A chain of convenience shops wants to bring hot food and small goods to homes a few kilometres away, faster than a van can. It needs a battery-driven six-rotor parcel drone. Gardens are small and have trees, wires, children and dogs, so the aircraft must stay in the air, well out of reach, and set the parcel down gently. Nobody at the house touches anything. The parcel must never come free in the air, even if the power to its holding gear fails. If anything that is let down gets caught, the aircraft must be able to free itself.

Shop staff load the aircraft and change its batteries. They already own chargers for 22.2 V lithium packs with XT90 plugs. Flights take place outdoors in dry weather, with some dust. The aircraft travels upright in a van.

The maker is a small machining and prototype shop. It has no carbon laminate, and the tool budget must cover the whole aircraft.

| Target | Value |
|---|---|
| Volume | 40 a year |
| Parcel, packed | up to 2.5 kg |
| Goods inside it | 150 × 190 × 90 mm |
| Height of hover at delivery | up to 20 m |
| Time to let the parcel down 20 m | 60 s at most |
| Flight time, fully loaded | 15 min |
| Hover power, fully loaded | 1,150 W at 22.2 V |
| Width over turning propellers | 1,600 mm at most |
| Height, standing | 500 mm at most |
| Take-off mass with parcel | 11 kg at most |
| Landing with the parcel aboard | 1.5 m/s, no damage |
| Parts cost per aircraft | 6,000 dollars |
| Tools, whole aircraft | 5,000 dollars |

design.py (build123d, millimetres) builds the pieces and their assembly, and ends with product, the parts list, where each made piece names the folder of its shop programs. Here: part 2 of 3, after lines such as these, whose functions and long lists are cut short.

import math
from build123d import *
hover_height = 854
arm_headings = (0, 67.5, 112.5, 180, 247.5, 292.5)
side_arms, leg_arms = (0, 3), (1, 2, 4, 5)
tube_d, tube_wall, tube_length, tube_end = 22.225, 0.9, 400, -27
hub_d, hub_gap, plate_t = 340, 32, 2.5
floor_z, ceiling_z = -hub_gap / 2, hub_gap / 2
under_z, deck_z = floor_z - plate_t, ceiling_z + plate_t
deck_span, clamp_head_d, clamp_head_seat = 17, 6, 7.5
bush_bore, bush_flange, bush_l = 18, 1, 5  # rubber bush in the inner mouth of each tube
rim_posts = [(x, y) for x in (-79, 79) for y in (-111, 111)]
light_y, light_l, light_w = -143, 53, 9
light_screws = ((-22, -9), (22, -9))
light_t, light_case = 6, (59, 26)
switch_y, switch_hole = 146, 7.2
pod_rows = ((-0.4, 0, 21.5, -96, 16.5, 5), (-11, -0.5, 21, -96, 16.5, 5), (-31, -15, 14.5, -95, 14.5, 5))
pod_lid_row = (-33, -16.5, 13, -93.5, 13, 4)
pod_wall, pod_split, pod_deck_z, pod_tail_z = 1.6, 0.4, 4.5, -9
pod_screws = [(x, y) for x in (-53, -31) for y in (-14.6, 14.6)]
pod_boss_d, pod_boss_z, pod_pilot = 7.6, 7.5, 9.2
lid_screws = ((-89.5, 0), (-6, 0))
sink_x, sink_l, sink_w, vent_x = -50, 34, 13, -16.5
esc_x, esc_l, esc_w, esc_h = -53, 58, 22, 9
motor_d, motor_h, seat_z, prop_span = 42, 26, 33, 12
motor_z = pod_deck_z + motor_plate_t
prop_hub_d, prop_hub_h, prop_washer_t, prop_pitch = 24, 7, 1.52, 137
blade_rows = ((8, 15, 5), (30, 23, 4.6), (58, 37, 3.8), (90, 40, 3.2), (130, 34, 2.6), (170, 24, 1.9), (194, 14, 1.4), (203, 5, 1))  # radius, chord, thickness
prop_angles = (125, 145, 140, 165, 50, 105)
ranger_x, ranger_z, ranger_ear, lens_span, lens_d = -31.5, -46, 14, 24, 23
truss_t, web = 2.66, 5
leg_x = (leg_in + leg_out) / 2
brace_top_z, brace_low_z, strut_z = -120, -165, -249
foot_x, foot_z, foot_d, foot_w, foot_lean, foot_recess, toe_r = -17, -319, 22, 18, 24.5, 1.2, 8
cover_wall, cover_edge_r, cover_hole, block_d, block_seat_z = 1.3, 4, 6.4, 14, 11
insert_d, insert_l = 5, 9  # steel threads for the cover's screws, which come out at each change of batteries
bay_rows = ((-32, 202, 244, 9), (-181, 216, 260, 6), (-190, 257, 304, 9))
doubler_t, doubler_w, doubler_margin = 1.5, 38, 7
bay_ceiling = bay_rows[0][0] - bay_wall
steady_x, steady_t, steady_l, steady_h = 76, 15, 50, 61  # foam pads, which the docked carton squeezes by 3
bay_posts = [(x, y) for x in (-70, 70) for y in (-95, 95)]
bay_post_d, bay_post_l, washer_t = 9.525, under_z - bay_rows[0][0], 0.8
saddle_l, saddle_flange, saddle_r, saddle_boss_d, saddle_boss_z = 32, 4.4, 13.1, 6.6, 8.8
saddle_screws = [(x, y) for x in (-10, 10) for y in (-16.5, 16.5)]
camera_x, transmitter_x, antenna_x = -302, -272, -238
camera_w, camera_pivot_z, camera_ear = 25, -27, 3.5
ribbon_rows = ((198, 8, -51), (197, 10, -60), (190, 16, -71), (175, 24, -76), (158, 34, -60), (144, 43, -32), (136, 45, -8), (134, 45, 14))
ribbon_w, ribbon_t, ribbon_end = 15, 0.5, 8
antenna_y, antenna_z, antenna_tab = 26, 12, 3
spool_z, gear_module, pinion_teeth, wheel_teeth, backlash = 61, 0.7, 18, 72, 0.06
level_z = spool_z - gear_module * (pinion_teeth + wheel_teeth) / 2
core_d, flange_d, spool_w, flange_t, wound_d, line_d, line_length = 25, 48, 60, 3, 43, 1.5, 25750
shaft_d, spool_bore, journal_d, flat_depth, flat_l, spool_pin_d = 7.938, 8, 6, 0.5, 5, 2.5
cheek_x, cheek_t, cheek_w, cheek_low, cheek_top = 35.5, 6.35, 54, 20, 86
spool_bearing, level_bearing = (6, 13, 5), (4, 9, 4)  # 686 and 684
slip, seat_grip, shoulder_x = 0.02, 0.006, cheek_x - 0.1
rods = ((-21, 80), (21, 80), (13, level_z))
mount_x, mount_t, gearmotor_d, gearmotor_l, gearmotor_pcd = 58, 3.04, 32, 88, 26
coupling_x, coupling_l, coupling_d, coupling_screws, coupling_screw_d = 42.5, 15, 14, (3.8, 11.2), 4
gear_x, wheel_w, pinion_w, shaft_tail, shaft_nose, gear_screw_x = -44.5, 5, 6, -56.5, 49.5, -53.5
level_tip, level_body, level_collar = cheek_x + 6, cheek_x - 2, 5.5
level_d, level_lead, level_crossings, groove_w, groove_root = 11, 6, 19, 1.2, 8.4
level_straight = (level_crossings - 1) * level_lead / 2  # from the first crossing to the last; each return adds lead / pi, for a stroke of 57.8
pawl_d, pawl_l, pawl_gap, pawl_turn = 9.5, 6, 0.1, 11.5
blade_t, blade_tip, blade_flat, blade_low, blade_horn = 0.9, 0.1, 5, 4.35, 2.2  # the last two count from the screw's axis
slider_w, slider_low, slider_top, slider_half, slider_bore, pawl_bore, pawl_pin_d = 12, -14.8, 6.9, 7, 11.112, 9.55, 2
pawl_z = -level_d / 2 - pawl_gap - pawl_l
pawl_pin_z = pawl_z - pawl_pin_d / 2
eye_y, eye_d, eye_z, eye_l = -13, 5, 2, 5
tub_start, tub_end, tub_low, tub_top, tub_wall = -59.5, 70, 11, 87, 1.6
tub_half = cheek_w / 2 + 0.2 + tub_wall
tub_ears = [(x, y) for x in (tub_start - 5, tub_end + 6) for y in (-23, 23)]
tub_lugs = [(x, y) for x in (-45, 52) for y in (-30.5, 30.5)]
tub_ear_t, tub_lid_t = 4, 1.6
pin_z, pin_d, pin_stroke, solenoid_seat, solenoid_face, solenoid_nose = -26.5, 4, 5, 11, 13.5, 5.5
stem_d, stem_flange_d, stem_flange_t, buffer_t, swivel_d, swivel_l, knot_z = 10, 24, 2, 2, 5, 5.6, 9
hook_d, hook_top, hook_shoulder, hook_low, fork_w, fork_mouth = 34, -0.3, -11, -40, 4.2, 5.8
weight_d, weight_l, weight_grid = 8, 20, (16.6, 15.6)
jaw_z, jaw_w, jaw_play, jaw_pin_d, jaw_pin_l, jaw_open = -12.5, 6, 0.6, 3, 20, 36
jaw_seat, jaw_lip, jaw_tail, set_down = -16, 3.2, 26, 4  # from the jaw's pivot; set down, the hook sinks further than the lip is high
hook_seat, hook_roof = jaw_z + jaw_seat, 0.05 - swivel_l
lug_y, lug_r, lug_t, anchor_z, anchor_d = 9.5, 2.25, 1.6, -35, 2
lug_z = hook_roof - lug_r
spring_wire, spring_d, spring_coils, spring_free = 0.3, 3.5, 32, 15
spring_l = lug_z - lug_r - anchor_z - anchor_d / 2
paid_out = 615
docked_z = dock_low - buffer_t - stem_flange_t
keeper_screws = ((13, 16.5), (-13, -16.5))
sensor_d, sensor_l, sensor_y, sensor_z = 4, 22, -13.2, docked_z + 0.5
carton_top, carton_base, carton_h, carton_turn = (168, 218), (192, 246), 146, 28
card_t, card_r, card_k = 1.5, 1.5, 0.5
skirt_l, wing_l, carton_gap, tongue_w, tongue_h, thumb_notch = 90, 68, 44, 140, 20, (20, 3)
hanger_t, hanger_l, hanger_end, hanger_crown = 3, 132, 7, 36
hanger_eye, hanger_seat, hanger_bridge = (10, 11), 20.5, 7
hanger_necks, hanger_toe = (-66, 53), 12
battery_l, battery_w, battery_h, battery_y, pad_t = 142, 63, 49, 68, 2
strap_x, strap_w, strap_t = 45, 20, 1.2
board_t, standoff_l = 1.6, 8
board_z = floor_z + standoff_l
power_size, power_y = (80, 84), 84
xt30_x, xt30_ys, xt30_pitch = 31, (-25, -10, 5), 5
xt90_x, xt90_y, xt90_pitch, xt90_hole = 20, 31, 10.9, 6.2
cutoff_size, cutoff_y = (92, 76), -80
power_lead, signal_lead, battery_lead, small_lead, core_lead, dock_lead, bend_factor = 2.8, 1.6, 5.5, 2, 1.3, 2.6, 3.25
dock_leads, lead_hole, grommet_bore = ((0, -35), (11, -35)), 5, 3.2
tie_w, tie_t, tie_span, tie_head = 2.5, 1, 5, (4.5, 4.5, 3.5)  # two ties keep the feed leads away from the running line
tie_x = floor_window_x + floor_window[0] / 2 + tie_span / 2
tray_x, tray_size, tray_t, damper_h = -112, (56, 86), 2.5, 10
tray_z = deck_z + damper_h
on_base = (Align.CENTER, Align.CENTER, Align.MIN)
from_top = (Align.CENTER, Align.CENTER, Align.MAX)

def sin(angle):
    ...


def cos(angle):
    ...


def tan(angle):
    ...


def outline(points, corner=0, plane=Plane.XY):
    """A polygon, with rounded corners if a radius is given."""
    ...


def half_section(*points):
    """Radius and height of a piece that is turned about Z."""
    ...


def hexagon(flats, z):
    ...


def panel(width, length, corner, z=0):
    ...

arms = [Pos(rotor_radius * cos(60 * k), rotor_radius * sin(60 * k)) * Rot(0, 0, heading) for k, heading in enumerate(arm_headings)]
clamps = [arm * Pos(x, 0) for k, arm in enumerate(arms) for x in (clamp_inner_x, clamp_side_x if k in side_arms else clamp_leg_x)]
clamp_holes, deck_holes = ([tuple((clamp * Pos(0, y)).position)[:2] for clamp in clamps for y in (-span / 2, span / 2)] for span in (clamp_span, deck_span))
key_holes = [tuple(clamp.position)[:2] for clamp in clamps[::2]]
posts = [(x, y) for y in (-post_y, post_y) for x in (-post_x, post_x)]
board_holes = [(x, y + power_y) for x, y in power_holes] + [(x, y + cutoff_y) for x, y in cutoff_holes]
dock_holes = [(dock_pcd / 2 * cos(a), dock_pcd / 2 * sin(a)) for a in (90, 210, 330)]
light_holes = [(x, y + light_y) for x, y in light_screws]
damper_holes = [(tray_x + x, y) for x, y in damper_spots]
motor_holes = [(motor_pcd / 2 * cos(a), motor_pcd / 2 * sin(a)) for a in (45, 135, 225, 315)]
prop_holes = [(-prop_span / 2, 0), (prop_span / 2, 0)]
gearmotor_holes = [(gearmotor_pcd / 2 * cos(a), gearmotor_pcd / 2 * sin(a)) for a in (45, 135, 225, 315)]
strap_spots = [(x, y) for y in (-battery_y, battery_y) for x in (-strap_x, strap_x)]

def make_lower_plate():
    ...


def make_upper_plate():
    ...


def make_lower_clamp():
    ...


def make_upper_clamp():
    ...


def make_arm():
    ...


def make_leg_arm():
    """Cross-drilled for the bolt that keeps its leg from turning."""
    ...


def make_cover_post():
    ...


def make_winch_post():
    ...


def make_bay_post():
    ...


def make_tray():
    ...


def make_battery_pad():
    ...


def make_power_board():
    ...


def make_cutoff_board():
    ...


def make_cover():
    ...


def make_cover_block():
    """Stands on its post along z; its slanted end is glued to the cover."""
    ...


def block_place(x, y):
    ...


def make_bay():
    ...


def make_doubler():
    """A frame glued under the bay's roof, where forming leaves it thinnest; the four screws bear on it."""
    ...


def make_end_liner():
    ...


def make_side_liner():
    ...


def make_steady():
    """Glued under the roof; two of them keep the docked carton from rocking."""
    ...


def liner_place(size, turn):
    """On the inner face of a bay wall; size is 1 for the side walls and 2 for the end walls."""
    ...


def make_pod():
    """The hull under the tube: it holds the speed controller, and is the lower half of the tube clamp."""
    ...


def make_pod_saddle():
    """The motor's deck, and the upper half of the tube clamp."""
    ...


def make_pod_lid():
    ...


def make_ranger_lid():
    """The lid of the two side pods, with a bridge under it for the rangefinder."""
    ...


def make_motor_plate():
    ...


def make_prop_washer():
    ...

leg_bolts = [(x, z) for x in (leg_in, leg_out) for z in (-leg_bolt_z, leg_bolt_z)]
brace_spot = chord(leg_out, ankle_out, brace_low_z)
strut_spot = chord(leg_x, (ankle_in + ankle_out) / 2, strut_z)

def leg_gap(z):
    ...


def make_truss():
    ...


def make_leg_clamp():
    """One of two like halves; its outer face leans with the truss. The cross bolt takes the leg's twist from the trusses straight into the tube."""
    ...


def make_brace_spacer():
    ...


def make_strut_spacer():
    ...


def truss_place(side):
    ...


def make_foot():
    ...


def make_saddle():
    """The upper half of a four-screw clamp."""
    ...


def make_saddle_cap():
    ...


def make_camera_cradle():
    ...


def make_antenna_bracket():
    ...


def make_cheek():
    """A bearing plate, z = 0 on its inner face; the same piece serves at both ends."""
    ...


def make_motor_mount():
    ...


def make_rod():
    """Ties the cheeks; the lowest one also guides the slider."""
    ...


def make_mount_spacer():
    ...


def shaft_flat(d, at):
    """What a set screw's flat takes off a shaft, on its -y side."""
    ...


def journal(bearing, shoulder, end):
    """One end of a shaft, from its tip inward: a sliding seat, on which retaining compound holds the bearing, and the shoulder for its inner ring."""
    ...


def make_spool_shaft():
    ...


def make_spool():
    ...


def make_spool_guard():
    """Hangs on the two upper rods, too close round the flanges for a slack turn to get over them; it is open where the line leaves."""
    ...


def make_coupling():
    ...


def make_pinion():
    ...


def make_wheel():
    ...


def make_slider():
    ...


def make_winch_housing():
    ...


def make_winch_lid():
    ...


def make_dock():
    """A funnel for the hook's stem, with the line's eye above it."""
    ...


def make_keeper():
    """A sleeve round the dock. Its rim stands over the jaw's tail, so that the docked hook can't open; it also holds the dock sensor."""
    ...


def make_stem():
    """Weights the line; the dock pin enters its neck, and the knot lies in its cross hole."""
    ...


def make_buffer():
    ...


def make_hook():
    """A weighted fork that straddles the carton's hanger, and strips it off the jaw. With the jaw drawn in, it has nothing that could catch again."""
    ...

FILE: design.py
def make_jaw():
    """Its origin is its pivot. The load hangs plumb under that, behind the lip, and keeps it shut; unloaded, the spring swings it back into the fork. A thumb on its tail shuts it."""
    lug = (lug_y, lug_z - jaw_z)
    with BuildPart() as jaw:
        with BuildSketch(Plane.YZ):
            add(outline([(0, 0), (-jaw_tail, 0), (-jaw_tail, -3), (-12, -6), (-11, jaw_seat), (-4.5, jaw_seat - 4.8), (2, jaw_seat - 5), (5.5, jaw_seat - 3), (6.5, jaw_seat + 1.5),
                         (4.9, jaw_seat + jaw_lip + 0.3), (1.7, jaw_seat), (-2.8, jaw_seat), (-4.8, jaw_seat + 2.5), (-4.8, -6.5), (0, -3)], 0.6))
            Circle(4)
        extrude(amount=jaw_w / 2, both=True)
        with BuildSketch(Plane.YZ):
            SlotCenterPoint((lug[0] / 2, lug[1] / 2), lug, 2 * lug_r)
            with Locations(lug):
                Circle(0.8, mode=Mode.SUBTRACT)
        extrude(amount=lug_t / 2, both=True)
        Cylinder(jaw_pin_d / 2 + 0.15, jaw_w, rotation=(0, 90, 0), mode=Mode.SUBTRACT)
    return jaw.part


def make_jaw_spring():
    """Pulls with 0.6 N on the shut jaw and 0.2 N on the open one; an empty carton's 2 N keeps it shut."""
    with BuildPart() as spring:
        Cylinder(spring_d / 2, spring_l, align=on_base)
        Hole(spring_d / 2 - spring_wire)
    return spring.part


def carton_panels():
    """Each panel of the carton's blank: its outline, and where it lies flat and folded; then the creases."""
    outer = card_r + card_t
    hx, hy, drop = carton_top[0] / 2 - outer, carton_top[1] / 2 - outer, carton_h - 2 * outer
    side, end = (math.degrees(math.atan2(carton_h, (base - top) / 2)) for top, base in zip(carton_top, carton_base))
    wall, wide = drop / sin(end), hx + drop / tan(side) - card_t - 0.2
    flap = hy + drop / tan(end) - carton_gap / 2
    strip = lambda a, b, length: [(0, -a), (length, -b), (length, b), (0, a)]
    panels, creases = [([(-hx, -hy), (hx, -hy), (hx, hy), (-hx, hy)], Pos(), Pos())], []

    def fold(parent, x, y, heading, width, angle, points):
        flat, folded = (place * Pos(x, y) * Rot(0, 0, heading) for place in parent)
        allowance = math.radians(abs(angle)) * (card_r + card_k * card_t)
        centre = outer if angle > 0 else -card_r
        creases.append((flat, folded, width, angle, allowance, centre))
        panels.append((points, flat * Pos(allowance, 0), folded * Pos(0, 0, centre) * Rot(0, -angle, 0) * Pos(0, 0, -centre)))
        return panels[-1][1:]

    top, hem, (notch, notch_h) = (Pos(), Pos()), hy + skirt_l / tan(end), thumb_notch
    for way in (1, -1):
        fold(top, way * hx, 0, 90 - 90 * way, 2 * hy, -side, [(0, -hy), (skirt_l, -hem), (skirt_l, -notch / 2), (skirt_l - notch_h, 0), (skirt_l, notch / 2), (skirt_l, hem), (0, hy)])
        end_wall = fold(top, 0, way * hy, 90 * way, 2 * hx, -end, strip(hx, wide, wall))
        bottom = fold(end_wall, wall, 0, 0, 2 * wide, end - 180, strip(wide, wide, flap))
        inner = flap / 2 + carton_gap - 1  # the front wings reach across the gap
        edge = [(wing_l, flap / 2)] if way > 0 else [(wing_l, inner), (1, inner), (1, flap / 2)]
        for hand in (1, -1):
            wing = [(0, -flap / 2), (wing_l, wing_l / tan(end) - flap / 2), *edge, (0, flap / 2)]
            fold(bottom, flap / 2, hand * wide, 90 * hand, flap, side - 180, [(s, -hand * w) for s, w in wing])
        if way > 0:  # a tongue bridges the gap inside, and stands on the other flap
            half = tongue_w / 2
            step = fold(bottom, flap, 0, 0, tongue_w, -90, strip(half, half, tongue_h))
            bridge = fold(step, tongue_h, 0, 0, tongue_w, 90, strip(half, half, carton_gap))
            fold(bridge, carton_gap, 0, 0, tongue_w, 90, strip(half, half, tongue_h + card_r - 0.2))
    return panels, creases


def carton_roof(points):
    """With two slots for the hanger's feet."""
    with BuildSketch() as roof:
        add(outline(points))
        with Locations(*((x + hanger_toe, 0) for x in hanger_necks)):
            Rectangle(2 * hanger_toe + 1, hanger_t + 0.2, align=(Align.MAX, Align.CENTER), mode=Mode.SUBTRACT)
    return roof.sketch


def make_carton():
    panels, creases = carton_panels()
    with BuildPart() as carton:
        extrude(carton_roof(panels[0][0]), card_t)
        for _, folded, width, angle, _, centre in creases:
            edge = outline([(-width / 2, 0), (width / 2, 0), (width / 2, card_t), (-width / 2, card_t)], plane=Plane.YZ).face()
            add(folded * Solid.revolve(edge, abs(angle), Axis((0, 0, centre), (0, -angle, 0))))
        for points, _, folded in panels[1:]:
            add(folded * Solid.extrude(outline(points).face(), (0, 0, card_t)))
    return carton.part


def make_hanger():
    """A beam of thick board across the carton's roof, which is its y = 0. Its feet go down through the slots and slide under the roof, near the walls."""
    half, high, low = hanger_l / 2, hanger_seat + hanger_bridge, -card_t - hanger_toe
    feet = [point for x in hanger_necks for point in ((x, 0), (x, low), (x + 2 * hanger_toe, low), (x + 2 * hanger_toe, -card_t), (x + hanger_toe, -card_t), (x + hanger_toe, 0))]
    with BuildPart() as hanger:
        with BuildSketch():
            add(outline([*feet[1:], (half, 0), (half, hanger_end), (hanger_crown / 2, high), (-hanger_crown / 2, high), (-half, hanger_end)]))
            with Locations((0, hanger_seat)):
                RectangleRounded(*hanger_eye, 1.5, align=(Align.CENTER, Align.MAX), mode=Mode.SUBTRACT)
        extrude(amount=hanger_t)
    return hanger.part


# ---------------------------------------------------------------- Bought parts
def screw(d, length, head_d, head_h, key, crown):
    with BuildPart() as piece:
        revolve(half_section((0, -length), (0.38 * d, -length), (d / 2, 0.12 * d - length), (d / 2, 0), (head_d / 2, 0), (head_d / 2, head_h * (1 - crown)),
                             (head_d / 2 * (1 - 0.3 * crown), head_h * (1 - 0.35 * crown)), (head_d / 2 * (1 - 0.65 * crown), head_h), (0, head_h)), Axis.Z)
        extrude(hexagon(key, head_h), -0.6 * head_h, mode=Mode.SUBTRACT)
    return piece.part


def make_button_screw(d, length):
    return screw(d, length, 1.9 * d, 0.55 * d, 0.65 * d, 0.85)


def make_cap_screw(length, d=3):
    return screw(d, length, 1.5 * d + 1, d, d / 2 + 1, 0.12)


def make_tapping_screw(d, length):
    return screw(d, length, 1.9 * d, 0.83 * d, 0.6 * d, 0.55)


def make_set_screw(d, length):
    with BuildPart() as piece:
        Cylinder(d / 2, length, align=from_top)
        chamfer(piece.edges().sort_by(Axis.Z)[0], 0.12 * d)
        extrude(hexagon(d / 2, 0), -0.39 * length, mode=Mode.SUBTRACT)
    return piece.part


def make_nut(d, flats, height, collar=0):
    with BuildPart() as nut:
        extrude(hexagon(flats, 0), height)
        if collar:
            Cylinder(flats / 2 - 0.2, collar, align=on_base)
        Hole(d / 2)
    return nut.part


def make_ring(bore, outside, low, top):
    with BuildPart() as ring:
        with Locations((0, 0, low)):
            Cylinder(outside / 2, top - low, align=on_base)
        if bore:
            Hole(bore / 2)
    return ring.part


def make_bush(bore, hole, flange_d, length):
    """Soft, and a little over the size of its hole."""
    r = hole / 2 + 0.05
    with BuildPart() as bush:
        revolve(half_section((bore / 2, bush_flange), (flange_d / 2, bush_flange), (flange_d / 2, 0), (r, 0), (r, 0.5 - length), (r - 0.4, -length), (bore / 2, -length)), Axis.Z)
    return bush.part


def make_e_clip(groove, outside, thickness):
    with BuildPart() as clip:
        add(make_ring(groove, outside, 0, thickness))
        extrude(outline([(0, -0.43 * groove), (outside, -0.43 * groove), (outside, 0.43 * groove), (0, 0.43 * groove)]), thickness, mode=Mode.SUBTRACT)
    return clip.part


def make_case(length, width, height, corner=3):
    with BuildPart() as case:
        extrude(panel(length, width, corner), height)
        chamfer(case.faces().sort_by(Axis.Z)[-1].edges(), min(corner, height) / 3)
    return case.part


def make_stator():
    """Base, bearing tube and twelve teeth of an outrunner; four M3 on a 25 circle."""
    with BuildPart() as stator:
        revolve(half_section((5.5, 0), (18, 0), (19.5, 1.5), (19.5, 4.2), (8, 4.2), (8, 21), (5.5, 21), (5.5, 17), (4.5, 17), (4.5, 6), (5.5, 6)), Axis.Z)
        with BuildSketch(Plane.XY.offset(8)):
            Circle(17.5)
            Circle(16.3, mode=Mode.SUBTRACT)
            with PolarLocations(17, 12, 15):
                Rectangle(3, 1.6, mode=Mode.SUBTRACT)
            with PolarLocations(12.2, 12):
                Rectangle(9, 2.4)
        extrude(amount=11)
        with Locations(*motor_holes):
            Hole(3 / 2, 4.2)
    return stator.part


def make_winding():
    with BuildPart() as winding:
        with Locations((0, 0, 13.5)), PolarLocations(12.7, 12):
            Box(6.4, 4.6, 14)
        with Locations((0, 0, 19)):
            Cylinder(10.4, 1.5, align=on_base)
            Cylinder(8, 1.5, align=on_base, mode=Mode.SUBTRACT)
        with Locations((0, 0, 13.5)), PolarLocations(12.7, 12):
            Box(8, 2.4, 11, mode=Mode.SUBTRACT)
    return winding.part


def make_bell():
    """The rotor, with fourteen magnets, its shaft, and the propeller seat: a 4 mm pilot and two M3 at 12."""
    r = motor_d / 2
    with BuildPart() as bell:
        revolve(half_section((0, 0.5), (2, 0.5), (2, 1.3), (1.6, 1.3), (1.6, 1.95), (2, 1.95), (2, 21), (2.8, 21), (2.8, 22.5), (r - 1.4, 22.5), (r - 1.4, 5.5), (r, 5.5), (r, motor_h - 3),
                             (r - 2.5, motor_h - 1), (11, motor_h), (9, motor_h + 2), (9, seat_z), (2, seat_z), (2, seat_z + 4), (0, seat_z + 4)), Axis.Z)
        with Locations((0, 0, 13.5)), PolarLocations(r - 2.15, 14):
            Box(2, 6, 11)
        with Locations((0, 0, motor_h)), PolarLocations(14.5, 6):
            Hole(2.8, 3.6)
        with Locations((0, 0, seat_z)), Locations(*prop_holes):
            Hole(3 / 2, 7)
    return bell.part


def propeller(hand):
    """16 x 5.4 inch; hand 1 turns anticlockwise, seen from above."""
    sections = []
    for radius, width, thickness in blade_rows:
        twist = min(math.degrees(math.atan(prop_pitch / (2 * math.pi * radius))), radius * 0.5)
        with BuildSketch(Plane((radius, hand * (17 - width) / 6, prop_hub_h / 2), (0, cos(twist), hand * sin(twist)), (1, 0, 0))) as section:
            with BuildLine():
                nose, tail = (hand * width / 2, 0), (-hand * width / 2, 0)
                Bezier(nose, (hand * width / 2, 0.9 * thickness), (0, 0.7 * thickness), tail)
                Bezier(tail, (0, -0.4 * thickness), (hand * width / 2, -0.55 * thickness), nose)
            make_face()
        sections.append(section.sketch)
    with BuildPart() as blade:
        loft(sections)
    with BuildPart() as prop:
        Cylinder(prop_hub_d / 2, prop_hub_h, align=on_base)
        with Locations(Rot(0, 0, 90), Rot(0, 0, 270)):
            add(blade.part)
        Hole(4 / 2)
        with Locations(*prop_holes):
            Hole(3.2 / 2)
    return prop.part


def make_left_propeller():
    return propeller(1)


def make_right_propeller():
    return propeller(-1)


def make_speed_controller():
    """Its finned cooling plate looks out through the pod's lid."""
    with BuildPart() as esc:
        extrude(panel(esc_l, esc_w, 2), esc_h)
        with Locations((sink_x - esc_x, 0)):
            Box(sink_l, sink_w, 2, align=from_top)
        with Locations((sink_x - esc_x, 0, -2)), GridLocations(0, 3, 1, 4):
            Box(sink_l, 1, 1, align=on_base, mode=Mode.SUBTRACT)
    return esc.part


def make_rangefinder():
    with BuildPart() as ranger:
        extrude(panel(20, 2 * ranger_ear + 7, 3), -2)
        extrude(panel(38, 20, 5), -20)
        with Locations((0, 0, -18)), GridLocations(lens_span, 0, 2, 1):
            Cone(lens_d / 2, lens_d / 2 - 4, 7, align=from_top)
        with Locations((0, 0, -24.5)), GridLocations(lens_span, 0, 2, 1):
            Cylinder(lens_d / 2, 7.5, align=from_top)
        with Locations((0, 0, -32)), GridLocations(lens_span, 0, 2, 1):
            Cylinder(lens_d / 2 - 2, 2.5, align=on_base, mode=Mode.SUBTRACT)
        with GridLocations(0, 2 * ranger_ear, 1, 2):
            Hole(2.4 / 2, 2)
    return ranger.part


def make_camera():
    """Looks down; its origin is its pivot."""
    with BuildPart() as camera:
        extrude(panel(camera_w, 22, 2, 8), -30)
        with Locations((0, -3, -22)):
            Cylinder(5, 2.5, align=from_top)
        with Locations((0, ribbon_rows[0][1], ribbon_rows[0][2] - camera_pivot_z)):
            Box(ribbon_w, ribbon_t - 0.04, ribbon_end, align=on_base, mode=Mode.SUBTRACT)
        for side in (-1, 1):
            with Locations(Pos(side * camera_w / 2, 0, 0) * Rot(0, side * 90, 0)):
                Hole(3 / 2, 6)
    return camera.part


def make_ribbon():
    """A 15-way flat cable from the camera to the video computer."""
    path, steps = Edge.make_spline(ribbon_rows, [(0, 0, -1), (0, 0, 1)], scale=False), 24
    planes = []
    for k in range(steps + 1):
        twist = 45 - 45 * cos(180 * min(1, 1.4 * k / steps))
        way, across = path % (k / steps), Vector(cos(twist), sin(twist), 0)
        planes.append(Plane(path @ (k / steps), across - way * across.dot(way), way))
    planes = [planes[0].offset(-ribbon_end), *planes, planes[-1].offset(ribbon_end)]
    corners = [[plane.from_local_coords((u * ribbon_w / 2, v * ribbon_t / 2)) for plane in planes] for u, v in ((-1, -1), (1, -1), (1, 1), (-1, 1))]
    rails = [[Edge.make_line(a, b) for a, b in zip(points, points[1:])] for points in corners]
    skin = [Face.make_surface_from_curves(*pair) for k in range(4) for pair in zip(rails[k - 1], rails[k])]
    with BuildPart() as ribbon:
        add(Solid(Shell([*skin, *(Face.make_rect(ribbon_w, ribbon_t, plane) for plane in (planes[0], planes[-1]))])))
    return ribbon.part


def make_video_computer():
    with BuildPart() as computer:
        add(make_case(36, 46, 14))
        with Locations((0, 0, ribbon_rows[-1][2] - deck_z)):
            Box(ribbon_t - 0.04, ribbon_w, ribbon_end, align=on_base, mode=Mode.SUBTRACT)
    return computer.part


def make_antenna():
    with BuildPart() as antenna:
        revolve(half_section((0, 9), (3, 9), (3, 0), (4.5, 0), (4.5, -24), (3.4, -32), (2.6, -75), (1.8, -150), (0, -151)), Axis.Z)
    return antenna.part


def make_light_bar():
    with BuildPart() as light:
        extrude(Pos(0, light_screws[0][1] / 2) * panel(*light_case, 3), light_t)
        with Locations(*light_screws):
            Hole(3 / 2)
        with BuildSketch():
            SlotOverall(light_l - 0.4, light_w - 0.4)
        extrude(amount=-plate_t)
    return light.part


def make_switch():
    with BuildPart() as switch:
        revolve(half_section((0, -14), (4.75, -14), (4.75, -plate_t), (3.5, -plate_t), (3.5, 3), (2, 3), (2, 8), (0, 8)), Axis.Z)
        with Locations((0, 0, -14)):
            Box(6, 0.6, 5.1, align=from_top)
    return switch.part


def make_gearmotor():
    """Planetary gearbox, motor, encoder and spring-applied brake; four M3 on a 26 circle round a 16 pilot."""
    r = gearmotor_d / 2
    with BuildPart() as motor:
        revolve(half_section((3, -2), (8, -2), (8, 0), (r, 0), (r, 28), (r - 1.5, 28), (r - 1.5, 66), (r - 3, 66), (r - 3, gearmotor_l), (0, gearmotor_l), (0, 10), (3, 10)), Axis.Z)
        with Locations(*gearmotor_holes):
            Cylinder(3 / 2, 7, align=on_base, mode=Mode.SUBTRACT)
    return motor.part


def make_gearmotor_shaft():
    with BuildPart() as shaft:
        add(make_ring(0, journal_d - slip, -11, 10))
        with Locations((0, -journal_d / 2, -7.5)):
            Box(journal_d, 2 * flat_depth, 7, mode=Mode.SUBTRACT)
    return shaft.part


def groove_cut(rise, half_turns):
    """A length of the level screw's groove; rise gives its height at each angle."""
    angles = range(0, 180 * half_turns + 1, 10)
    corners = [(groove_root / 2 - 0.3, -groove_w / 2), (level_d / 2 + 0.3, -groove_w / 2), (level_d / 2 + 0.3, groove_w / 2), (groove_root / 2 - 0.3, groove_w / 2)]
    points = [[Vector(r * cos(a), r * sin(a), rise(a) + z) for a in angles] for r, z in corners]
    rails = [Edge.make_spline(rail, parameters=list(angles)) for rail in points]
    ends = [Face(Wire.make_polygon([rail[n] for rail in points])) for n in (0, -1)]
    return Solid(Shell([*(Face.make_surface_from_curves(rails[k - 1], rails[k]) for k in range(4)), *ends])).fix()


def make_level_screw():
    """A self-reversing screw: a right-hand and a left-hand groove, joined at each end by a rounded return of one turn."""
    r, root, last = level_d / 2, groove_root / 2, level_straight / 2
    helices = [groove_cut(lambda a: hand * level_lead * (a - 180) / 360, 2) for hand in (1, -1)]
    half_return = groove_cut(lambda a: last + level_lead / math.pi * sin(a / 2), 1)
    core = half_section((0, level_tip), *journal(level_bearing, level_collar, level_tip), (level_collar / 2, level_body + 1), (r, level_body), (root, level_body), (root, -level_body),
                        (r, -level_body), (level_collar / 2, -level_body - 1), *journal(level_bearing, level_collar, shaft_tail)[::-1], (0, shaft_tail))
    with BuildPart() as screw:
        add(Rot(0, 0, 90) * make_ring(groove_root, level_d, -level_body, level_body))
        for k in range(level_crossings // 2):
            for helix in helices:
                add(Pos(0, 0, (k + 0.5) * level_lead - last) * helix, mode=Mode.SUBTRACT)
        for half in (half_return, half_return.mirror(Plane.XZ)):
            for end in (half, Rot(180, 0, 0) * half):
                add(end, mode=Mode.SUBTRACT)
        revolve(Rot(0, 0, 90) * core, Axis.Z)
        add(Rot(0, 0, 180) * shaft_flat(level_bearing[0], gear_screw_x), mode=Mode.SUBTRACT)
    return screw.part


def make_pawl():
    """Free to swivel. Its pointed crescent spans 130 degrees of the screw and a crossing only 72, so a horn is always in the plain groove."""
    tip, axis_z = pawl_d / 2, -pawl_z
    sag = blade_low - blade_horn
    saddle_r = (tip ** 2 + sag ** 2) / (2 * sag)
    with BuildPart() as pawl:
        side = [(blade_tip / 2, -tip), (blade_t / 2, -blade_flat / 2), (blade_t / 2, blade_flat / 2), (blade_tip / 2, tip)]
        extrude(outline([*side, *((-x, -y) for x, y in side)]), axis_z - blade_horn + 0.5)
        with Locations((0, 0, axis_z - blade_low + saddle_r)):
            Cylinder(saddle_r, pawl_d, rotation=(0, 90, 0), mode=Mode.SUBTRACT)
        Cylinder(tip, pawl_l, align=on_base)
        Cylinder(tip, axis_z, align=on_base, mode=Mode.INTERSECT)
    return pawl.part


def make_solenoid():
    """A lock solenoid with an M8 x 1 nose: its own spring pushes the pin out, and current draws it in."""
    with BuildPart() as solenoid:
        revolve(half_section((2.05, -solenoid_nose), (4, -solenoid_nose), (4, 0), (6.5, 0), (6.5, 28), (0, 28), (0, 14 + pin_stroke), (3.05, 14 + pin_stroke), (3.05, 2), (2.05, 2)), Axis.Z)
    return solenoid.part


def make_dock_pin():
    with BuildPart() as pin:
        revolve(half_section((0, -7.7), (pin_d / 2 - 0.4, -7.7), (pin_d / 2, -7.3), (pin_d / 2, 2), (3, 2), (3, 14), (0, 14)), Axis.Z)
    return pin.part


def make_eyelet():
    with BuildPart() as eyelet:
        revolve(half_section((1.3, -1), (1.3, -3.5), (2, -5), (eye_d / 2, -5), (eye_d / 2, 0), (3.5, 0), (3.5, 1.2), (2.6, 1.2)), Axis.Z)
    return eyelet.part


def make_strap():
    """Goes round the battery and through the plate's slots; z = 0 is the plate's underside."""
    high = plate_t + pad_t + battery_h
    with BuildPart() as strap:
        with BuildSketch(Plane.YZ):
            with Locations((0, high / 2)):
                RectangleRounded(battery_w + 2 * strap_t, high + 2 * strap_t, 1 + strap_t)
                RectangleRounded(battery_w, high, 1, mode=Mode.SUBTRACT)
        extrude(amount=strap_w / 2, both=True)
    return strap.part


def make_cable_tie():
    """Goes round the feed leads, and through a window and a hole of the lower plate; z = 0 is the plate's underside."""
    high = plate_t + 2 * small_lead
    with BuildPart() as tie:
        with BuildSketch(Plane.XZ):
            with Locations((0, high / 2)):
                RectangleRounded(tie_span + 2 * tie_t, high + 2 * tie_t, tie_t)
                Rectangle(tie_span, high, mode=Mode.SUBTRACT)
        extrude(amount=tie_w / 2, both=True)
        Box(*tie_head, align=from_top)
    return tie.part


def make_power_socket(length, width, height):
    """An XT socket: its two cut corners key the plug, and lie at the minus pole."""
    with BuildPart() as socket:
        extrude(keyed(length, width, 0), height)
        extrude(keyed(length - 1.6, width - 1.6, height), -height / 2, mode=Mode.SUBTRACT)
    return socket.part


def make_power_plug(length, width, height, grip):
    with BuildPart() as plug:
        extrude(keyed(length, width, height), grip)
        extrude(keyed(length - 1.56, width - 1.56, height), -height / 2)
    return plug.part


def keyed(length, width, z):
    x, y, cut = length / 2, width / 2, width / 3
    return outline([(-x, -y), (x - cut, -y), (x, cut - y), (x, y - cut), (x - cut, y), (-x, y)], plane=Plane.XY.offset(z))


# ---------------------------------------------------------------- Places
hub = Pos(0, 0, hover_height)
flip, to_x = Rot(180, 0, 0), Rot(0, 90, 0)
across = Location(Plane.YZ)
pods = [hub * arm for arm in arms]
motors = [pod * Pos(0, 0, motor_z) for pod in pods]
rotors = [Pos(motor.position) * Rot(0, 0, angle - 90) for motor, angle in zip(motors, prop_angles)]
legs = [pods[k] for k in leg_arms]
rangers = [pods[k] * Pos(ranger_x, 0, ranger_z) for k in side_arms]
camera_place, transmitter_place, antenna_place = pods[0] * Pos(camera_x, 0), pods[5] * Pos(transmitter_x, 0), pods[4] * Pos(antenna_x, 0)
fittings = (camera_place, transmitter_place, antenna_place)
spool_axis, level_axis = hub * Pos(0, 0, spool_z) * to_x, hub * Pos(0, 0, level_z) * to_x * Rot(0, 0, 180 / wheel_teeth)
gear_place = Pos(0, 0, gear_x) * Rot(0, 180, 0)
slider_place = hub * Pos(0, 0, level_z)
solenoid_place = hub * Pos(0, -solenoid_seat, pin_z) * Rot(90, 0, 0)
stem_place = hub * Pos(0, 0, docked_z - paid_out)
hook_place = stem_place * Rot(0, 0, carton_turn)
carton_place = hook_place * Pos(0, 0, hook_seat - hanger_seat)
sensor_place = hub * Pos(0, sensor_y, sensor_z) * Rot(90, 0, 0)
xt90_size, xt30_size, xt90_grip, xt30_grip = (21, 10.4, 17), (10.2, 5.2, 10), 21, 7
xt90_places = [hub * Pos(x, power_y + xt90_y, board_z + board_t) * Rot(0, 0, 180) for x in (-xt90_x, xt90_x)]
xt30_places = [hub * Pos(side * (power_size[0] / 2 - xt30_size[2]), power_y + y, board_z + board_t + xt30_size[1] / 2) * Rot(0, 0, 90 * side) * Rot(90, 0, 0) for side in (1, -1) for y in xt30_ys]


def on_truss(side, x, z, proud=0.05):
    """The seat of a screw head or nut on a truss's outer face, pointing away from the leg."""
    return Pos(x, side * (leg_gap(z) / 2 + truss_t + proud), z) * Rot(-90 * side, 0, 0)


def from_side(axis, x, radius):
    """A set screw that comes from -y, with its top at that radius."""
    return axis * Pos(0, -radius, x) * Rot(90, 0, 0)


if __name__ == "__main__":
    m3x5, m3x6, m3x8, m3x10, m3x12, m3x14, m3x20 = (make_button_screw(3, n) for n in (5, 6, 8, 10, 12, 14, 20))
    m4x8, m4x10, m3x30, m3x40, clamp_screw = make_button_screw(4, 8), make_button_screw(4, 10), make_cap_screw(30), make_cap_screw(40), make_cap_screw(16)
    cross_bolt, cross_nut, insert, lead_bush = make_cap_screw(40, 4), make_nut(4, 7, 3.2, 5), make_ring(3, insert_d, -insert_l, 0), make_bush(grommet_bore, lead_hole, 8, plate_t + 0.5)
    steady, weight, cable_tie = make_steady(), make_ring(0, weight_d, 0, weight_l), make_cable_tie()
    small_tapping, middle_tapping, long_tapping = make_tapping_screw(2.2, 6.5), make_tapping_screw(2.9, 13), make_tapping_screw(2.9, 16)
    lock_nut, grub, coupling_grub, motor_washer = make_nut(3, 5.5, 2.4, 4), make_set_screw(3, 3), make_set_screw(coupling_screw_d, 4), make_ring(3.2, 7, 0, 0.5)
    lower_clamp, upper_clamp, side_arm, leg_arm = make_lower_clamp(), make_upper_clamp(), make_arm(), make_leg_arm()
    tube_bush = make_bush(bush_bore, tube_d - 2 * tube_wall, 22, bush_l)
    cover_post, bay_post, standoff, damper = make_cover_post(), make_bay_post(), make_nut(3, 5, standoff_l), make_ring(3, 9, 0, damper_h)
    pod, pod_saddle, pod_lid, ranger_lid, esc = make_pod(), make_pod_saddle(), make_pod_lid(), make_ranger_lid(), make_speed_controller()
    motor_plate, stator, winding, bell, prop_washer = make_motor_plate(), make_stator(), make_winding(), make_bell(), make_prop_washer()
    motor_bearing, motor_clip = make_ring(4, 11, 0, 4), make_e_clip(3.2, 7, 0.6)
    left_propeller, right_propeller, rangefinder, lens = make_left_propeller(), make_right_propeller(), make_rangefinder(), make_ring(0, lens_d - 4, 0, 2)
    truss, leg_clamp, foot, brace_spacer, strut_spacer = make_truss(), make_leg_clamp(), make_foot(), make_brace_spacer(), make_strut_spacer()
    saddle, saddle_cap, end_liner, side_liner = make_saddle(), make_saddle_cap(), make_end_liner(), make_side_liner()
    cheek, rod, mount_spacer, winch_post = make_cheek(), make_rod(), make_mount_spacer(), make_winch_post()
    outer_686, inner_686, outer_684, inner_684 = make_ring(8.6, 13, 0, 5), make_ring(6, 8.2, 0, 5), make_ring(5.9, 9, 0, 4), make_ring(4, 5.6, 0, 4)
    battery, battery_pad, strap = make_case(battery_l, battery_w, battery_h), make_battery_pad(), make_strap()
    xt90_socket, xt90_plug, xt30_socket, xt30_plug = make_power_socket(*xt90_size), make_power_plug(*xt90_size, xt90_grip), make_power_socket(*xt30_size), make_power_plug(*xt30_size, xt30_grip)
    cover_block, washer, blocks = make_cover_block(), make_ring(4.3, 9, 0, washer_t), [block_place(x, y) for x, y in posts]
    ends = (Pos(0, 0, cheek_x), Pos(0, 0, -cheek_x) * flip)

    assembly = Compound(children=[
        hub * Pos(0, 0, under_z) * make_lower_plate(),  # Lower plate-1
        hub * Pos(0, 0, ceiling_z) * make_upper_plate(),  # Upper plate-1
        *[hub * c * Pos(0, 0, floor_z) * lower_clamp for c in clamps],  # Lower clamp
        *[hub * c * Pos(0, 0, ceiling_z) * flip * upper_clamp for c in clamps],  # Upper clamp
        *[hub * Pos(x, y, under_z) * flip * m3x10 for x, y in key_holes],  # Arm key screw
        *[hub * Pos(x, y, under_z) * flip * m3x8 for x, y in clamp_holes],  # Floor screw
        *[hub * Pos(x, y, ceiling_z - clamp_head_seat) * clamp_screw for x, y in clamp_holes],  # Clamp screw
        *[hub * Pos(x, y, deck_z) * m3x8 for x, y in deck_holes + posts + rim_posts],  # Deck screw
        *[hub * Pos(x, y, 0) * cover_post for x, y in posts],  # Cover post
        *[hub * Pos(x, y, under_z) * flip * m3x8 for x, y in posts + tub_ears + rim_posts],  # Post screw
        *[hub * Pos(x, y, 0) * winch_post for x, y in rim_posts],  # Rim post
        *[hub * place * insert for place in blocks],  # Cover insert
        *[pods[k] * side_arm for k in side_arms],  # Side arm
        *[leg * leg_arm for leg in legs],  # Leg arm
        *[p * Pos(tube_end - tube_length, 0, 0) * Rot(0, -90, 0) * tube_bush for p in pods],  # Tube bush
        *[hub * Pos(x, y, floor_z) * lead_bush for x, y in dock_leads],  # Lead bush
        *[p * pod for p in pods],  # Pod
        *[p * pod_saddle for p in pods],  # Pod saddle
        *[p * Pos(x, y, pod_boss_z) * long_tapping for p in pods for x, y in pod_screws],  # Pod screw
        *[pods[k] * pod_lid for k in leg_arms],  # Pod lid
        *[pods[k] * ranger_lid for k in side_arms],  # Rangefinder lid
        *[p * Pos(x, y, pod_lid_row[0]) * flip * small_tapping for p in pods for x, y in lid_screws],  # Lid screw
        *[p * Pos(esc_x, 0, pod_rows[-1][0]) * esc for p in pods],  # Speed controller
        *[p * Pos(0, 0, pod_deck_z) * motor_plate for p in pods],  # Motor plate
        *[p * Pos(x, y, pod_split) * flip * motor_washer for p in pods for x, y in motor_holes],  # Motor washer
        *[p * Pos(x, y, pod_split - 0.5) * flip * m3x10 for p in pods for x, y in motor_holes],  # Motor screw
        *[m * stator for m in motors],  # Motor stator
        *[m * winding for m in motors],  # Motor winding
        *[m * Pos(0, 0, z) * motor_bearing for m in motors for z in (2, 17)],  # Motor bearing
        *[r * bell for r in rotors],  # Motor bell
        *[r * Pos(0, 0, 1.35) * motor_clip for r in rotors],  # Motor clip
        *[r * Pos(0, 0, seat_z) * left_propeller for r in rotors[0::2]],  # Anticlockwise propeller
        *[r * Pos(0, 0, seat_z) * right_propeller for r in rotors[1::2]],  # Clockwise propeller
        *[r * Pos(0, 0, seat_z + prop_hub_h) * prop_washer for r in rotors],  # Propeller washer
        *[r * Pos(x, y, seat_z + prop_hub_h + prop_washer_t) * m3x14 for r in rotors for x, y in prop_holes],  # Propeller screw
        *[r * rangefinder for r in rangers],  # Rangefinder
        *[r * Pos(x, 0, -31.5) * lens for r in rangers for x in (-lens_span / 2, lens_span / 2)],  # Rangefinder lens
        *[r * Pos(0, y, -2) * flip * small_tapping for r in rangers for y in (-ranger_ear, ranger_ear)],  # Rangefinder screw

        *[leg * truss_place(side) * truss for leg in legs for side in (1, -1)],  # Leg truss
        *[leg * Pos(leg_x, 0) * Rot(0, 0, turn) * leg_clamp for leg in legs for turn in (0, 180)],  # Leg clamp
        *[leg * on_truss(1, x, z) * m3x40 for leg in legs for x, z in leg_bolts],  # Leg bolt
        *[leg * on_truss(-1, x, z) * lock_nut for leg in legs for x, z in leg_bolts],  # Leg nut
        *[leg * on_truss(1, leg_x, 0, 0.08) * cross_bolt for leg in legs],  # Cross bolt
        *[leg * on_truss(-1, leg_x, 0, 0.08) * cross_nut for leg in legs],  # Cross nut
        *[leg * Pos(brace_spot[0], leg_gap(brace_low_z) / 2 - 0.05, brace_low_z) * Rot(90, 0, 0) * brace_spacer for leg in legs],  # Brace spacer
        *[leg * Pos(strut_spot[0], leg_gap(strut_z) / 2 - 0.05, strut_z) * Rot(90, 0, 0) * strut_spacer for leg in legs],  # Strut spacer
        *[leg * on_truss(side, *spot) * m3x8 for leg in legs for side in (1, -1) for spot in (brace_spot, strut_spot)],  # Spacer screw
        *[leg * Pos(foot_x, 0, foot_z) * foot for leg in legs],  # Foot
        *[leg * Pos(foot_x, foot_w / 2 - foot_recess, foot_z) * Rot(-90, 0, 0) * long_tapping for leg in legs],  # Foot screw
        *[place * saddle for place in (camera_place, transmitter_place)],  # Saddle
        *[place * saddle_cap for place in (transmitter_place, antenna_place)],  # Saddle cap
        camera_place * make_camera_cradle(),  # Camera cradle-1
        antenna_place * make_antenna_bracket(),  # Antenna bracket-1
        *[f * Pos(x, y, -saddle_flange) * flip * middle_tapping for f in fittings for x, y in saddle_screws],  # Saddle screw
        camera_place * Pos(0, 0, camera_pivot_z) * make_camera(),  # Camera-1
        *[camera_place * Pos(s * (camera_w / 2 + camera_ear), 0, camera_pivot_z) * Rot(0, 90 * s, 0) * m3x8 for s in (1, -1)],  # Camera screw
        hub * make_ribbon(),  # Camera ribbon-1
        transmitter_place * Pos(0, 0, saddle_r) * make_case(34, 22, 9),  # Video transmitter-1
        antenna_place * Pos(0, antenna_y, antenna_z) * make_antenna(),  # Antenna-1
        antenna_place * Pos(0, antenna_y, antenna_z + antenna_tab) * make_nut(6, 10, 3.2),  # Antenna nut-1
        hub * make_cover(),  # Cover-1
        *[hub * place * cover_block for place in blocks],  # Cover block
        *[hub * place * Pos(0, 0, block_seat_z) * m3x20 for place in blocks],  # Cover screw
        hub * make_bay(),  # Bay-1
        hub * Pos(0, 0, bay_ceiling - doubler_t) * make_doubler(),  # Roof doubler-1
        *[hub * liner_place(2, turn) * end_liner for turn in (0, 180)],  # End liner
        *[hub * liner_place(1, turn) * side_liner for turn in (90, 270)],  # Side liner
        *[hub * Pos(x - steady_t / 2, 0, bay_ceiling - doubler_t - steady_h / 2) * to_x * steady for x in (-steady_x, steady_x)],  # Carton pad
        *[hub * Pos(x, y, bay_rows[0][0]) * bay_post for x, y in bay_posts],  # Bay post
        *[hub * Pos(x, y, floor_z) * m4x8 for x, y in bay_posts],  # Bay post screw
        *[hub * Pos(x, y, bay_ceiling - doubler_t - washer_t) * washer for x, y in bay_posts],  # Bay washer
        *[hub * Pos(x, y, bay_ceiling - doubler_t - washer_t) * flip * m4x10 for x, y in bay_posts],  # Bay screw
        hub * Pos(0, light_y, floor_z) * make_light_bar(),  # Light bar-1
        *[hub * Pos(x, y, under_z) * flip * m3x8 for x, y in light_holes],  # Light screw
        hub * Pos(0, switch_y, under_z) * flip * make_switch(),  # Stop switch-1
        hub * Pos(0, switch_y, under_z) * flip * make_nut(7, 10, 2),  # Switch nut-1
        *[hub * Pos(x, y, floor_z) * standoff for x, y in board_holes],  # Board standoff
        *[hub * Pos(x, y, under_z) * flip * m3x6 for x, y in board_holes],  # Standoff screw
        *[hub * Pos(x, y, board_z + board_t) * m3x5 for x, y in board_holes],  # Board screw
        hub * Pos(0, power_y, board_z) * make_power_board(),  # Power board-1
        hub * Pos(0, cutoff_y, board_z) * make_cutoff_board(),  # Cut-off board-1
        *[place * xt90_socket for place in xt90_places],  # Battery socket
        *[place * xt90_plug for place in xt90_places],  # Battery plug
        *[place * xt30_socket for place in xt30_places],  # Arm socket
        *[place * xt30_plug for place in xt30_places],  # Arm plug
        *[hub * Pos(x, 0, under_z) * cable_tie for x in (-tie_x, tie_x)],  # Cable tie
        *[hub * Pos(0, y, deck_z) * battery_pad for y in (-battery_y, battery_y)],  # Battery pad
        *[hub * Pos(0, y, deck_z + pad_t) * battery for y in (-battery_y, battery_y)],  # Battery
        *[hub * Pos(x, y, ceiling_z) * strap for x, y in strap_spots],  # Battery strap
        *[hub * Pos(x, y, deck_z) * damper for x, y in damper_holes],  # Damper
        *[hub * Pos(x, y, ceiling_z) * flip * m3x6 for x, y in damper_holes],  # Damper screw
        *[hub * Pos(x, y, tray_z + tray_t) * m3x6 for x, y in damper_holes],  # Tray screw
        hub * Pos(tray_x, 0, tray_z) * make_tray(),  # Controller tray-1
        hub * Pos(tray_x, 0, tray_z + tray_t) * make_case(32, 72, 16, 6),  # Flight controller-1
        hub * Pos(0, 0, tub_top + tub_lid_t) * make_case(48, 48, 12, 20),  # Satellite receiver-1
        hub * Pos(*ribbon_rows[-1][:2], deck_z) * make_video_computer(),  # Video computer-1
        hub * Pos(-103, -77, deck_z) * Rot(0, 0, arm_headings[4]) * make_case(44, 28, 12),  # Telemetry radio-1
        hub * Pos(-103, 77, deck_z) * Rot(0, 0, arm_headings[2]) * make_case(42, 26, 12),  # Command receiver-1
        hub * make_winch_housing(),  # Winch housing-1
        hub * Pos(0, 0, tub_top) * make_winch_lid(),  # Winch lid-1
        *[hub * Pos(x, y, tub_top + tub_lid_t) * small_tapping for x, y in tub_lugs],  # Winch lid screw
        *[hub * Pos(x, y, 0) * winch_post for x, y in tub_ears],  # Winch post
        *[hub * Pos(x, y, deck_z + tub_ear_t) * m3x12 for x, y in tub_ears],  # Winch screw
        *[hub * Rot(0, 0, turn) * Pos(cheek_x, 0, 0) * across * cheek for turn in (0, 180)],  # Cheek
        *[hub * Pos(x * (cheek_x + cheek_t / 2), s * tub_half, spool_z) * Rot(-90 * s, 0, 0) * m3x8 for x in (1, -1) for s in (1, -1)],  # Cheek screw
        *[hub * Pos(0, y, z) * to_x * rod for y, z in rods],  # Winch rod
        *[hub * Pos(-cheek_x - cheek_t, y, z) * Rot(0, -90, 0) * m3x12 for y, z in rods],  # Rod screw
        *[hub * Pos(cheek_x + cheek_t, y, z) * to_x * mount_spacer for y, z in rods],  # Mount spacer
        *[hub * Pos(mount_x + mount_t, y, z) * to_x * m3x30 for y, z in rods],  # Mount screw
        hub * Pos(mount_x, 0, 0) * across * make_motor_mount(),  # Motor mount-1
        spool_axis * Pos(0, 0, mount_x + mount_t) * make_gearmotor(),  # Gearmotor-1
        spool_axis * Pos(0, 0, mount_x + mount_t) * make_gearmotor_shaft(),  # Gearmotor shaft-1
        *[spool_axis * Pos(x, y, mount_x) * flip * m3x8 for x, y in gearmotor_holes],  # Gearmotor screw
        *[spool_axis * end * outer_686 for end in ends],  # Spool bearing outer
        *[spool_axis * end * inner_686 for end in ends],  # Spool bearing inner
        *[level_axis * end * outer_684 for end in ends],  # Level bearing outer
        *[level_axis * end * inner_684 for end in ends],  # Level bearing inner
        spool_axis * make_spool_shaft(),  # Spool shaft-1
        spool_axis * make_spool(),  # Spool-1
        hub * Pos(0, 0, spool_z) * make_spool_guard(),  # Spool guard-1
        spool_axis * Rot(90, 0, 0) * Pos(0, 0, -12) * make_ring(0, spool_pin_d, 0, 24),  # Spool pin-1
        spool_axis * make_ring(core_d, wound_d, -spool_w / 2, spool_w / 2),  # Wound line-1
        spool_axis * Pos(0, 0, coupling_x) * make_coupling(),  # Coupling-1
        *[from_side(spool_axis, coupling_x + z, journal_d / 2 - flat_depth + 4) * coupling_grub for z in coupling_screws],  # Coupling set screw
        from_side(spool_axis, gear_screw_x, journal_d / 2 - flat_depth + 3) * grub,  # Pinion set screw-1
        spool_axis * gear_place * make_pinion(),  # Pinion-1
        level_axis * gear_place * make_wheel(),  # Gear wheel-1
        from_side(level_axis, gear_screw_x, level_bearing[0] / 2 - flat_depth + 3) * grub,  # Wheel set screw-1
        level_axis * Rot(0, 0, 180) * make_level_screw(),  # Level screw-1
        slider_place * make_slider(),  # Slider-1
        slider_place * Pos(0, 0, pawl_z) * Rot(0, 0, -pawl_turn) * make_pawl(),  # Pawl-1
        slider_place * Pos(0, slider_half, pawl_pin_z) * Rot(90, 0, 0) * make_ring(0, pawl_pin_d, 0, 2 * slider_half),  # Pawl pin-1
        slider_place * Pos(0, eye_y, eye_z) * make_eyelet(),  # Eyelet-1
        hub * make_dock(),  # Dock-1
        *[hub * Pos(x, y, floor_z) * m3x8 for x, y in dock_holes],  # Dock screw
        solenoid_place * make_solenoid(),  # Solenoid-1
        solenoid_place * make_dock_pin(),  # Dock pin-1
        hub * make_keeper(),  # Keeper-1
        *[hub * Pos(x, y, floor_z) * middle_tapping for x, y in keeper_screws],  # Keeper screw
        sensor_place * make_ring(0, sensor_d, 0, sensor_l),  # Dock sensor-1
        stem_place * make_stem(),  # Hook stem-1
        stem_place * Pos(0, 0, stem_flange_t) * make_buffer(),  # Buffer-1
        hook_place * Pos(0, 0, -swivel_l - 0.75) * Rot(0, 0, -90) * make_e_clip(4, 9, 0.7),  # Hook clip-1
        hook_place * make_hook(),  # Hook-1
        *[hook_place * Pos(0, 0, hook_low + 0.5) * spot * weight for spot in GridLocations(*weight_grid, 2, 2)],  # Hook weight
        hook_place * Pos(0, 0, jaw_z) * make_jaw(),  # Hook jaw-1
        hook_place * Pos(-jaw_pin_l / 2, 0, jaw_z) * to_x * make_ring(0, jaw_pin_d, 0, jaw_pin_l),  # Jaw pin-1
        hook_place * Pos(0, lug_y, anchor_z + anchor_d / 2) * make_jaw_spring(),  # Jaw spring-1
        carton_place * Pos(0, 0, -card_t) * make_carton(),  # Carton-1
        carton_place * Pos(0, hanger_t / 2, 0) * Rot(90, 0, 0) * make_hanger(),  # Hanger-1
    ])

    def each(name, first, count=1):
        """The names of so many copies of a piece, counted from 0."""
        return [f"{name}-{first + n + 1}" for n in range(count)]

    def at(place, x=0, y=0, z=0):
        return [round(v, 3) for v in (place * Pos(x, y, z)).position]

    def way(place, x, y, z):
        return [round(v, 4) for v in (place * Pos(x, y, z)).position - place.position]

    def put(copies, side, travel=40):
        return {"put": copies if isinstance(copies, list) else [copies], "from": list(side), "travel": travel}

    def group(name, *steps):
        return {"group": name, "steps": [{"put": steps[0]["put"]}, *steps[1:]]}

    def made(material, finish, *names, **more):
        return {n: {"folder": n.lower().replace(" ", "_").replace("-", ""), "material": material, "finish": finish, **more} for n in names}

    def bought(what, *names, **more):
        return {n: {"bought": what, **more} for n in names}

    def thread(d, pitch, start, end, male=False):
        return {"male": male, "d": d, "pitch": pitch, "from": list(start), "to": list(end)}

    def lead(d, colour, *corners):
        """A cable on the airframe, straight from corner to corner of the hub's frame, and bent round each."""
        points = [(hub * Pos(*corner)).position for corner in corners]
        ways = [(b - a).normalized() for a, b in zip(points, points[1:])]
        through = [(points[0], ways[0])]
        for corner, before, after in zip(points[1:], ways, ways[1:]):
            reach = max(d, bend_factor * d * tan(before.get_angle(after) / 2))
            through += [(corner - before * reach, before), (corner + after * reach, after)]
        through.append((points[-1], ways[-1]))
        return {"d": d, "finish": f"{colour} rubber", "through": [["airframe", [round(v, 2) for v in p], [round(v, 4) for v in w]] for p, w in through]}

    def pair(*corners, apart=2.5):
        """Two cores side by side."""
        return [lead(core_lead, colour, *[(x + aside, y, z) for x, y, z in corners]) for aside, colour in ((-apart / 2, "red"), (apart / 2, "black"))]

    def on_arm(k, *corners):
        return [at(arms[k], *corner) for corner in corners]

    def from_socket(x, y, z):
        """Up from a socket of the cut-off board, to that height."""
        return [(x, y + cutoff_y, socket_top), (x, y + cutoff_y, z)]

    def into_tube(k, x, z):
        """From a lane along the hub's side to the mouth of an arm."""
        if k in side_arms:
            return [(x, 0, z)]
        mouth = at(arms[k], tube_end - tube_length - 7, 0, min(z, 6.8))
        return [(x, mouth[1], z), mouth]

    up, down, right, left, back, front = (0, 0, 1), (0, 0, -1), (1, 0, 0), (-1, 0, 0), (0, 1, 0), (0, -1, 0)
    black, anodised, steel = "#1c1d20 plastic", "#202226 anodised", "stainless steel"
    motor_name = "brushless outrunner motor 3512, 400 rpm/V, 22.2 V 600 W"
    gearmotor_name = "DC gear motor 32 mm, 27:1, 24 V 30 W, 250 rpm, with encoder and 0.06 N m power-off brake"
    solenoid_name = "tubular lock solenoid 24 V 4 W, 5 mm stroke, spring return, with pin-out contact"
    ranger_name = "laser rangefinder 5 V 0.6 W, 40 m"
    propellers = [f"{('Anticlockwise', 'Clockwise')[k % 2]} propeller-{k // 2 + 1}" for k in range(6)]
    tubes = [f"Side arm-{side_arms.index(k) + 1}" if k in side_arms else f"Leg arm-{leg_arms.index(k) + 1}" for k in range(6)]
    lids = [f"Rangefinder lid-{side_arms.index(k) + 1}" if k in side_arms else f"Pod lid-{leg_arms.index(k) + 1}" for k in range(6)]

    pieces = {
        **made("G10 laminate", "#232323 plastic", "Lower plate", "Upper plate"),
        **made("phenolic laminate", "#232323 plastic", "Controller tray"),
        **made("aluminium 6061-T6", anodised, "Lower clamp", "Upper clamp", "Cover post", "Winch post", "Bay post", "Brace spacer", "Strut spacer"),
        **made("aluminium 6061-T6", anodised, "Rim post", folder="winch_post"),
        **made("aluminium 7075-T6", anodised, "Side arm", "Leg arm"),
        **made("aluminium 6061-T6", "aluminium", "Cheek", "Motor mount", "Mount spacer", "Coupling", "Motor plate", "Propeller washer"),
        **made("aluminium 6061-T6", "#55565a anodised", "Dock"),
        **made("aluminium 7075-T6", "#30343c anodised", "Leg truss", "Gear wheel"),
        **made("PA12", black, "Pod", "Pod saddle", "Pod lid", "Rangefinder lid", "Leg clamp", "Saddle", "Saddle cap", "Camera cradle", "Antenna bracket"),
        **made("PA12", "#55565a plastic", "Foot", "Winch housing", "Winch lid", "Spool guard", "Keeper"),
        **made("PA12", "white plastic", "Cover block", "Hook", "Hook jaw"),
        **made("ABS", "white plastic", "Cover", "Roof doubler"),
        **made("ABS", "white plastic", "Bay", inside="#d9c3a0 plastic"),
        **made("stainless steel 303", steel, "Winch rod", "Spool shaft"),
        **made("stainless steel 430", steel, "Hook stem"),  # ferritic, so that the dock sensor has its full range on the flange
        **made("stainless steel 304", steel, "Jaw spring"),
        **made("brass C360", "brass", "Slider"),
        **made("alloy steel 42CrMo4", "blackened steel", "Pinion"),
        **made("acetal (POM)", black, "Spool"),
        **made("foam", "#b9ad94 plastic", "End liner", "Side liner", "Carton pad"),
        **made("foam", "black rubber", "Battery pad"),
        **made("rubber EPDM", "black rubber", "Buffer"),
        **made("card", "#efece4 card", "Carton", "Hanger"),
        **made("FR4", "green plastic", "Power board", "Cut-off board"),
        **bought("ISO7380 M3x5", "Board screw"),
        **bought("ISO7380 M3x6", "Standoff screw", "Damper screw", "Tray screw", finish=steel),
        **bought("ISO7380 M3x8", "Floor screw", "Deck screw", "Post screw", "Spacer screw", "Camera screw", "Cheek screw", "Gearmotor screw", "Dock screw", "Light screw", finish=steel),
        **bought("ISO7380 M3x10", "Motor screw", "Arm key screw", finish=steel),
        **bought("ISO7380 M3x12", "Rod screw", "Winch screw"),
        **bought("ISO7380 M3x14", "Propeller screw", finish=steel),
        **bought("ISO7380 M3x20", "Cover screw", finish="blackened steel"),
        **bought("ISO4762 M3x16", "Clamp screw"),
        **bought("ISO7380 M4x8", "Bay post screw"),
        **bought("ISO7380 M4x10", "Bay screw"),
        **bought("ISO4762 M3x30", "Mount screw", finish=steel),
        **bought("ISO4762 M3x40", "Leg bolt", finish=steel),
        **bought("ISO4762 M4x40", "Cross bolt", finish="blackened steel"),
        **bought("ISO10511 M4", "Cross nut", finish=steel),
        **bought("ISO7089 M3", "Motor washer"),
        **bought("ISO7089 M4", "Bay washer"),
        **bought("ISO10511 M3", "Leg nut", finish=steel),
        **bought("ISO4035 M6x0.75", "Antenna nut"),
        **bought("ISO4026 M3x3", "Pinion set screw", "Wheel set screw"),
        **bought("ISO4026 M4x4", "Coupling set screw"),
        **bought("ISO2338 2x14", "Pawl pin"),
        **bought("ISO2338 3x20", "Jaw pin", finish=steel),
        **bought("ISO2338 8x20", "Hook weight", finish=steel),
        **bought("TAPPING 2.2x6.5", "Lid screw", "Rangefinder screw", "Winch lid screw"),
        **bought("TAPPING 2.9x13", "Saddle screw", "Keeper screw"),
        **bought("TAPPING 2.9x16", "Pod screw", "Foot screw"),
        **bought("ISO2338 2.5x24", "Spool pin"),
        **bought("DIN6799 4", "Hook clip"),
        **bought("BEARING 686", "Spool bearing outer", "Spool bearing inner"),
        **bought("BEARING 684", "Level bearing outer", "Level bearing inner"),
        **bought("latching push switch M7, 24 V 1 A", "Stop switch", finish="red plastic", grams=3, threads=[thread(7, 0.75, (0, 0, -plate_t), (0, 0, 3), True)]),
        **bought("panel nut M7 x 0.75", "Switch nut", finish="zinc steel", grams=0.6, threads=[thread(7, 0.75, (0, 0, 0), (0, 0, 2))]),
        **bought(motor_name, "Motor stator", finish="aluminium", grams=56, threads=[thread(3, 0.5, (x, y, 0), (x, y, 4.2)) for x, y in motor_holes]),
        **bought(motor_name, "Motor winding", finish="copper", grams=32),
        **bought(motor_name, "Motor bearing", finish="steel", grams=2),
        **bought(motor_name, "Motor bell", finish=anodised, grams=58, threads=[thread(3, 0.5, (x, y, seat_z), (x, y, seat_z - 7)) for x, y in prop_holes]),
        **bought(motor_name, "Motor clip", finish="steel", grams=0.1),
        **bought("carbon propeller 16 x 5.4 inch, anticlockwise", "Anticlockwise propeller", finish=black, grams=28),
        **bought("carbon propeller 16 x 5.4 inch, clockwise", "Clockwise propeller", finish=black, grams=28),
        **bought("brushless speed controller 6S 40 A, potted", "Speed controller", finish="aluminium", grams=26),
        **bought(ranger_name, "Rangefinder", finish=black, grams=20),
        **bought(ranger_name, "Rangefinder lens", finish="#c9c4b8 plastic", grams=1),
        **bought("camera module 5 V 1 W", "Camera", finish=black, grams=14, threads=[thread(3, 0.5, (s * camera_w / 2, 0, 0), (s * (camera_w / 2 - 6), 0, 0)) for s in (1, -1)]),
        **bought("flat flexible cable, 15 way", "Camera ribbon", finish="white plastic", material="PET", grams=1, flexible=True),
        **bought("video transmitter 5 V 2 W", "Video transmitter", finish=black, grams=12),
        **bought("whip antenna 900 MHz with bulkhead mount", "Antenna", finish=black, grams=12, threads=[thread(6, 0.75, (0, 0, 0), (0, 0, 9), True)]),
        **bought("LED status light bar 5 V 1 W", "Light bar", finish="white plastic", grams=8, threads=[thread(3, 0.5, (x, y, 0), (x, y, light_t)) for x, y in light_screws]),
        **bought("stainless threaded insert M3 in M5, 9 long", "Cover insert", finish=steel, grams=0.8, threads=[thread(3, 0.5, (0, 0, 0), (0, 0, -insert_l)), thread(insert_d, 0.8, (0, 0, 0), (0, 0, -insert_l), True)]),
        **bought("stainless hexagon standoff M3 x 8", "Board standoff", finish=steel, grams=1, threads=[thread(3, 0.5, (0, 0, 0), (0, 0, standoff_l))]),
        # The tray and the flight controller weigh 55 g; on these mounts they ring under 50 Hz, and the rotors turn at 72 Hz and more
        **bought("silicone gel bobbin mount 9 x 10, M3 both ends, 0.6 N/mm", "Damper", finish="black rubber", grams=2, threads=[thread(3, 0.5, (0, 0, 0), (0, 0, damper_h))]),
        **bought("rubber cable bush 18 for a 20.4 hole", "Tube bush", finish="black rubber", material="rubber EPDM", grams=0.6),
        **bought("rubber cable bush 3.2 for a 5 hole", "Lead bush", finish="black rubber", material="rubber EPDM", grams=0.1),
        **bought("nylon cable tie 2.5 x 100", "Cable tie", finish=black, material="PA6", grams=0.1),
        **bought("XT90 board socket, 90 A", "Battery socket", finish="yellow plastic", grams=7),
        **bought("XT90-S anti-spark cable plug with sheath, 90 A", "Battery plug", finish="yellow plastic", grams=8),
        **bought("XT30 board socket, 30 A", "Arm socket", finish="yellow plastic", grams=1),
        **bought("XT30 cable plug, 30 A", "Arm plug", finish="yellow plastic", grams=1),
        **bought("lithium polymer battery 6S 22.2 V 8 Ah 15C, with 80 A fuse, protection monitor, thermistor and 10 AWG leads 250 long", "Battery", finish="#27408b plastic", grams=1000),
        **bought("hook-and-loop battery strap 20 mm", "Battery strap", finish="black rubber", material="fabric", grams=4),
        **bought("flight controller 5 V 2 W with gyroscopes, accelerometers and barometer", "Flight controller", finish=black, grams=33),
        **bought("satellite receiver with compass 5 V 0.5 W", "Satellite receiver", finish=black, grams=26),
        **bought("video computer module 5 V 2 W", "Video computer", finish="grey plastic", grams=22),
        **bought("telemetry radio 900 MHz 5 V 1 W", "Telemetry radio", finish="grey plastic", grams=15),
        **bought("command receiver 2.4 GHz 5 V 0.5 W", "Command receiver", finish=black, grams=12),
        **bought(gearmotor_name, "Gearmotor", finish="steel", grams=235, threads=[thread(3, 0.5, (x, y, 0), (x, y, 7)) for x, y in gearmotor_holes]),
        **bought(gearmotor_name, "Gearmotor shaft", finish="steel", grams=5),
        **bought(solenoid_name, "Solenoid", finish="zinc steel", grams=18, threads=[thread(8, 1, (0, 0, 0), (0, 0, -solenoid_nose), True)]),
        **bought(solenoid_name, "Dock pin", finish="steel", grams=4),
        **bought("inductive proximity sensor 4 mm, 24 V 0.2 W, range 2.5 mm", "Dock sensor", finish=steel, grams=3),
        # The level wind's screw and pawl come from a maker of reels: their returns need a four-axis mill
        **bought("self-reversing diamond screw 11 x 6, stroke 58, hardened stainless", "Level screw", finish=steel, material="stainless steel 420", grams=48),
        **bought("crescent pawl 9.5 for a diamond screw 11 x 6", "Pawl", finish="bronze", material="phosphor bronze", grams=4),
